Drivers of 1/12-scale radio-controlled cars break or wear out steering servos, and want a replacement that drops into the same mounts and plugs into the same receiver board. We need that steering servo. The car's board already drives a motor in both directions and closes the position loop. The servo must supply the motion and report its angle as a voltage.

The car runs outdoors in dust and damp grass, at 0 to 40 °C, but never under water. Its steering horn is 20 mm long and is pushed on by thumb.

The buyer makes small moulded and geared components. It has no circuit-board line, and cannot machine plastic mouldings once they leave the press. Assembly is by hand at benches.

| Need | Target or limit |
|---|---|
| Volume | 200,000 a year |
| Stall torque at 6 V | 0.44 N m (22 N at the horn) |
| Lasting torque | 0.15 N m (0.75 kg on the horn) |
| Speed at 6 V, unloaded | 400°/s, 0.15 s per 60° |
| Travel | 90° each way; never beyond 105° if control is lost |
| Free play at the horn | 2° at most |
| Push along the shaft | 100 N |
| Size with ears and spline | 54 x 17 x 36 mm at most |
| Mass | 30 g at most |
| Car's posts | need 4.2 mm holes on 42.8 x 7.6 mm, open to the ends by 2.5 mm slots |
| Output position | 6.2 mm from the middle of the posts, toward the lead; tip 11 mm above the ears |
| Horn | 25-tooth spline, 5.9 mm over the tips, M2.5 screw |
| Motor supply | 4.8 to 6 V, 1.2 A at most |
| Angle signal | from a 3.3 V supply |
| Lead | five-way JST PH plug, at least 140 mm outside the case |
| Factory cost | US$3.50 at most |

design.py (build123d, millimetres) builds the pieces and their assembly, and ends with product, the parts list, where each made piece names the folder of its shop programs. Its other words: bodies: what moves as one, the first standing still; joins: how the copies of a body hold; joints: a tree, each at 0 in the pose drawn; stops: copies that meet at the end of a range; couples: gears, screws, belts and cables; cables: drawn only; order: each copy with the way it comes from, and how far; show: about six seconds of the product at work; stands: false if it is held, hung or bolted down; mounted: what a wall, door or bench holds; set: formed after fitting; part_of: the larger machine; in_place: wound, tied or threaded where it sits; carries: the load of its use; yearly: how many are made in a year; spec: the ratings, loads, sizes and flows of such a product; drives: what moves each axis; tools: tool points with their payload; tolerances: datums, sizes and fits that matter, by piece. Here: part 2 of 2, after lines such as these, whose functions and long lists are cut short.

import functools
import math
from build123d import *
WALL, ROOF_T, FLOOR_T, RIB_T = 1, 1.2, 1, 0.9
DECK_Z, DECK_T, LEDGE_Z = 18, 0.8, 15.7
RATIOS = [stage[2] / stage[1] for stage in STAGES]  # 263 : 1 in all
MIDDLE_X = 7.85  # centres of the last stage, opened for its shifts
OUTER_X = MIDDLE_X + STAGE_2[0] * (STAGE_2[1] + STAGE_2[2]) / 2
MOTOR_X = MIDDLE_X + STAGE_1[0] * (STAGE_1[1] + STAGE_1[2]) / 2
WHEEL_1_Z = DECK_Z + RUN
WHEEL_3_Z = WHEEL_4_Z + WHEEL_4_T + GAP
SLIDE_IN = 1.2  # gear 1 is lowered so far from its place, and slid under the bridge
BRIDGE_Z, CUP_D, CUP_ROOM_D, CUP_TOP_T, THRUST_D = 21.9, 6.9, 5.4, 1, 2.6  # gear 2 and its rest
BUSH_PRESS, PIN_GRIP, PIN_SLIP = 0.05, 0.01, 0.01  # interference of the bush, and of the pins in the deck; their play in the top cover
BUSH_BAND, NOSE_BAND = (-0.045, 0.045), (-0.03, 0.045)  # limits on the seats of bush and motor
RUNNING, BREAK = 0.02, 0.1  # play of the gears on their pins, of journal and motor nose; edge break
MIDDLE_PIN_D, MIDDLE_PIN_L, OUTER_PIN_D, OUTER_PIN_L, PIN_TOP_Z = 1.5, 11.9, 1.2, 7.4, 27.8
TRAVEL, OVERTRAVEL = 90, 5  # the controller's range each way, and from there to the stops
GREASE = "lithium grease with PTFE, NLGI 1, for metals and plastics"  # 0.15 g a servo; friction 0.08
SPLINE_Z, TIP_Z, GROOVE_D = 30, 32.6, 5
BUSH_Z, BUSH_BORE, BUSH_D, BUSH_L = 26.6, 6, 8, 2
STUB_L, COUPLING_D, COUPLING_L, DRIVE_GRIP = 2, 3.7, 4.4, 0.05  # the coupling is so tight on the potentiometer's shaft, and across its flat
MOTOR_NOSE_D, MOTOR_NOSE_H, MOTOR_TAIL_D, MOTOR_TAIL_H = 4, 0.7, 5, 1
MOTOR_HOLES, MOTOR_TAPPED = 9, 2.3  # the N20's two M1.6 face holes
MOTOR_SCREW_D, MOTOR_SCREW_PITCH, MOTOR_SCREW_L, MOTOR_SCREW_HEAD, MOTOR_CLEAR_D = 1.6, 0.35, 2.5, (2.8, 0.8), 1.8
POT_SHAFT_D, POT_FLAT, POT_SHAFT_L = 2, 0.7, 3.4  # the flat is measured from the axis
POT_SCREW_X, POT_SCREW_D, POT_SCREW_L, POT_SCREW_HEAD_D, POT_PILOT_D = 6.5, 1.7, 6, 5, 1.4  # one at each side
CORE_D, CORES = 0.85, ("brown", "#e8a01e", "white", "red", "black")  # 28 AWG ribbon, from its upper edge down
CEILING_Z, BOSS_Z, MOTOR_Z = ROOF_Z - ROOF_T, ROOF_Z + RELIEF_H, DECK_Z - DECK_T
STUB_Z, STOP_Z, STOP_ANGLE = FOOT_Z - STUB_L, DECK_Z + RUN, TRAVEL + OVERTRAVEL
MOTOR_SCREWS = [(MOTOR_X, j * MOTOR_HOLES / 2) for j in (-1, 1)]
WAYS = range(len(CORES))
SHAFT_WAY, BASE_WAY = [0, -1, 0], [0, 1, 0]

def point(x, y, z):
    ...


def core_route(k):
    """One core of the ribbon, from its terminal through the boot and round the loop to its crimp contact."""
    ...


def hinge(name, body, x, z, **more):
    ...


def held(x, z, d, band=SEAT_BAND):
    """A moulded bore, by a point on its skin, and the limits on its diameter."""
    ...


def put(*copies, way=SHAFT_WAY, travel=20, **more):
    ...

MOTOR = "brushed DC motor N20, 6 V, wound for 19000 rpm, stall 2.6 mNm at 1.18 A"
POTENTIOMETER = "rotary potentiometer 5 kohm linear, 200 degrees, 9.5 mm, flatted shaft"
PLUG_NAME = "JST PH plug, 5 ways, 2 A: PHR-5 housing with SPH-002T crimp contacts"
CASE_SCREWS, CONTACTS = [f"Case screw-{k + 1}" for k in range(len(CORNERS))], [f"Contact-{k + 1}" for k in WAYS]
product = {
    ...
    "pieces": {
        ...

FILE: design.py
        "Potentiometer screw": {"bought": f"thread-forming flange-head screw {POT_SCREW_D} x {POT_SCREW_L}, cross recess", "material": "steel", "finish": "zinc steel",
                                "threads": [{"male": True, "d": POT_SCREW_D, "pitch": -0.5, "from": [0, 0, 0], "to": [0, 0, -POT_SCREW_L]}]},
        "Motor screw": {"bought": f"precision pan-head screw M{MOTOR_SCREW_D} x {MOTOR_SCREW_L}, cross recess, with locking patch", "material": "steel", "finish": "zinc steel",
                        "threads": [{"male": True, "d": MOTOR_SCREW_D, "pitch": MOTOR_SCREW_PITCH, "from": [0, 0, 0], "to": [0, 0, -MOTOR_SCREW_L]}]},
        "Motor can": {"bought": MOTOR, "material": "steel", "finish": "zinc steel", "grams": 5.9,  # with the armature's mass
                      "threads": [{"male": False, "d": MOTOR_SCREW_D, "pitch": MOTOR_SCREW_PITCH, "from": [0, y, 0], "to": [0, y, -MOTOR_TAPPED]} for _, y in MOTOR_SCREWS]},
        "Motor rotor": {"bought": MOTOR, "material": "steel", "finish": "steel", "grams": 0.1},
        "Capacitor": {"bought": "ceramic disc capacitor 100 nF 50 V", "material": "ceramic", "finish": "#c87a2e plastic", "grams": 0.1},
        "Potentiometer": {"bought": POTENTIOMETER, "material": "plastic", "finish": "#2f6f55 plastic", "grams": 1.4},
        "Potentiometer shaft": {"bought": POTENTIOMETER, "material": "steel", "finish": "steel", "grams": 0.15},
        "Plug housing": {"bought": PLUG_NAME, "material": "PA6", "finish": "white plastic", "grams": 0.2},
        "Contact": {"bought": PLUG_NAME, "material": "phosphor bronze", "finish": "tin", "grams": 0.04},
    },
    "tolerances": {
        "Middle case": {"features": [held(MIDDLE_X, MOTOR_Z, MIDDLE_PIN_D - PIN_GRIP), held(OUTER_X, BRIDGE_Z - WALL, OUTER_PIN_D - PIN_GRIP),
                                     held(MOTOR_X, MOTOR_Z + DECK_T / 2, MOTOR_NOSE_D + RUNNING, NOSE_BAND)]},
        "Top cover": {"features": [held(MIDDLE_X, CEILING_Z, MIDDLE_PIN_D + PIN_SLIP), held(OUTER_X, CEILING_Z, OUTER_PIN_D + PIN_SLIP),
                                   held(0, CEILING_Z, BUSH_D - BUSH_PRESS, BUSH_BAND)]},
        "Drive coupling": {"features": [held(0, COUPLING_L / 4, POT_SHAFT_D - DRIVE_GRIP), held(0, COUPLING_L - STUB_L / 2, POT_SHAFT_D)]},
        "First pinion": {"general": "ISO 2768-fK"},  # its length sets the float of two gears
    },
    "bodies": {
        "frame": ["Middle case-1"],
        "output": ["Output shaft-1", "Output wheel-1", "Stop pin-1", "Drive coupling-1", "Potentiometer shaft-1"],
        "third gear": ["Third gear-1"],
        "second gear": ["Second gear-1"],
        "first gear": ["First wheel-1", "First pinion-1"],
        "rotor": ["Motor rotor-1", "Motor pinion-1"],
    },
    "joins": [
        ["Motor pinion-1", "Motor rotor-1", "press"],
        ["First wheel-1", "First pinion-1", "overmould"],
        ["Output wheel-1", "Output shaft-1", "press"],  # on the knurl, in the wheel's thick body, down to the shaft's shoulder
        ["Drive coupling-1", "Output shaft-1", "press"],  # on the knurl, in a jig that turns its flat away from the stop pin
        ["Drive coupling-1", "Potentiometer shaft-1", "press"],
        ["Stop pin-1", "Output wheel-1", "press"],
        ["Output bush-1", "Top cover-1", "press"],
        ["Top cover-1", "Output bush-1", "stake"],
        ["Middle pin-1", "Middle case-1", "press"],  # both lightly, until the top cover's blind sockets shut them in
        ["Outer pin-1", "Middle case-1", "press"],
        ["Capacitor-1", "Motor can-1", "solder"],
    ],
    "joints": [
        hinge("steer", "output", 0, BUSH_Z, range=[-TRAVEL, TRAVEL]),
        hinge("third gear", "third gear", MIDDLE_X, WHEEL_3_Z),
        hinge("second gear", "second gear", OUTER_X, WHEEL_3_Z),
        hinge("first gear", "first gear", MIDDLE_X, WHEEL_1_Z),
        hinge("rotor", "rotor", MOTOR_X, MOTOR_Z),
    ],
    "stops": [{"joint": "steer", "at": end, "between": ["Stop pin-1", "Middle case-1"]} for end in (-STOP_ANGLE, STOP_ANGLE)],
    "couples": [
        {"follows": "third gear", "drive": "steer", "ratio": -RATIOS[3], "between": ["Third gear-1", "Output wheel-1"]},
        {"follows": "second gear", "drive": "third gear", "ratio": -RATIOS[2], "between": ["Second gear-1", "Third gear-1"]},
        {"follows": "first gear", "drive": "second gear", "ratio": -RATIOS[1], "between": ["First pinion-1", "Second gear-1"]},
        {"follows": "rotor", "drive": "first gear", "ratio": -RATIOS[0], "between": ["Motor pinion-1", "First wheel-1"]},
    ],
    # Greased, at 6 V: 2.6 mN m x 263 x 0.7 = 0.48 N m at stall, a third of it for long; 19000 rpm / 263 = 433 degrees/s, of which gear friction must leave 400.
    "drives": [{"joint": "steer", "by": ["Motor can-1", "Motor rotor-1"], "rated": 0.15, "peak": 0.48, "speed": 400, "brake": False}],
    "tools": [{"on": "Output shaft-1", "at": point(0, 0, TIP_Z), "payload_kg": 0.75}],
    # Rails, both from the car's receiver board through the plug (2 A a contact); the car's switch cuts them. No brake, fan or stop button.
    #   Motor: 4.8 to 6 V, 1.18 A at stall, reversed by the board's H-bridge. Red and black run along the bottom cover to the tags, which 100 nF bridges.
    #   Sensor: 3.3 V, 0.7 mA. Brown (plus) and white (ground) are soldered to the potentiometer's outer legs;
    #   yellow takes its wiper, the middle leg, to the receiver's analogue input.
    "cables": [{"d": CORE_D, "finish": f"{CORES[k]} plastic", "through": core_route(k)} for k in WAYS],
    "order": [
        {"put": ["Middle case-1"]},
        {"group": "motor", "steps": [{"put": ["Motor can-1", "Motor rotor-1"]}, put("Motor pinion-1", travel=5), put("Capacitor-1", way=BASE_WAY, travel=8)]},
        put("@motor", way=BASE_WAY, travel=25),
        put("Motor screw-1", "Motor screw-2"),
        put("Potentiometer-1", "Potentiometer shaft-1", way=BASE_WAY),
        put("Potentiometer screw-1", "Potentiometer screw-2", way=BASE_WAY),
        # plug, ribbon and boot come as one crimped lead, whose five cores are soldered here, just inside the case's open end; listed piece by piece
        put("Boot-1", way=BASE_WAY, travel=8),
        {"put": ["Plug housing-1", *CONTACTS], "from": [0, 0, 1], "travel": 15},
        {"put": ["Lead anchor-1"], "in_place": "poured"},
        {"group": "gear 1", "steps": [{"put": ["First pinion-1"]}, put("First wheel-1", way=BASE_WAY, travel=5)]},
        # lowered beside the bridge and slid under it, by a gripper that holds it on the pin's axis until the pin is in
        {"put": ["@gear 1"], "path": [[-SLIDE_IN, 0, 0], [15 * v for v in SHAFT_WAY]], "grease": "its teeth, its bore and the motor pinion"},
        put("Middle pin-1", "Outer pin-1", grease="both pins"),
        put("Second gear-1", grease="both rows of teeth and both thrust faces"),
        {"group": "output gear", "steps": [{"put": ["Output wheel-1"]}, put("Stop pin-1", way=BASE_WAY, travel=8), put("Output shaft-1", travel=18),
                                           put("Drive coupling-1", way=BASE_WAY, travel=5)]},
        put("@output gear", grease="foot, journal, teeth and both faces of the wheel"),
        put("Third gear-1", grease="both rows of teeth and both thrust faces"),
        {"group": "cover", "steps": [{"put": ["Output bush-1"]}, put("Top cover-1", travel=15)]},  # pressed over the bush on a mandrel, then staked
        put("@cover"),
        put("Bottom cover-1", way=BASE_WAY, travel=8),
        put(*CASE_SCREWS, way=BASE_WAY, travel=25),
    ],
    "show": [
        {"move": {"steer": 45}, "seconds": 1},
        {"move": {"steer": -45}, "seconds": 1.2},
        {"move": {"steer": TRAVEL}, "seconds": 1.3},
        {"move": {"steer": -TRAVEL}, "seconds": 1.5},
        {"move": {"steer": 0}, "seconds": 1},
    ],
    "carries": [{"on": ["Output shaft-1"], "newtons": 24, "way": [1, 0, 0]}],  # the steering link at stall, on a 20 mm horn
    "spec": {"grams": 25, "volts": 6, "grease": GREASE, "mates": [["Output shaft-1", "M2.5"]],
             "loads": [{"joint": "steer", "newton_metres": 0.48},
                       {"on": "Output shaft-1", "newtons": 100, "way": BASE_WAY, "at": point(0, 0, TIP_Z)}]},  # a thumb pressing the horn on
}
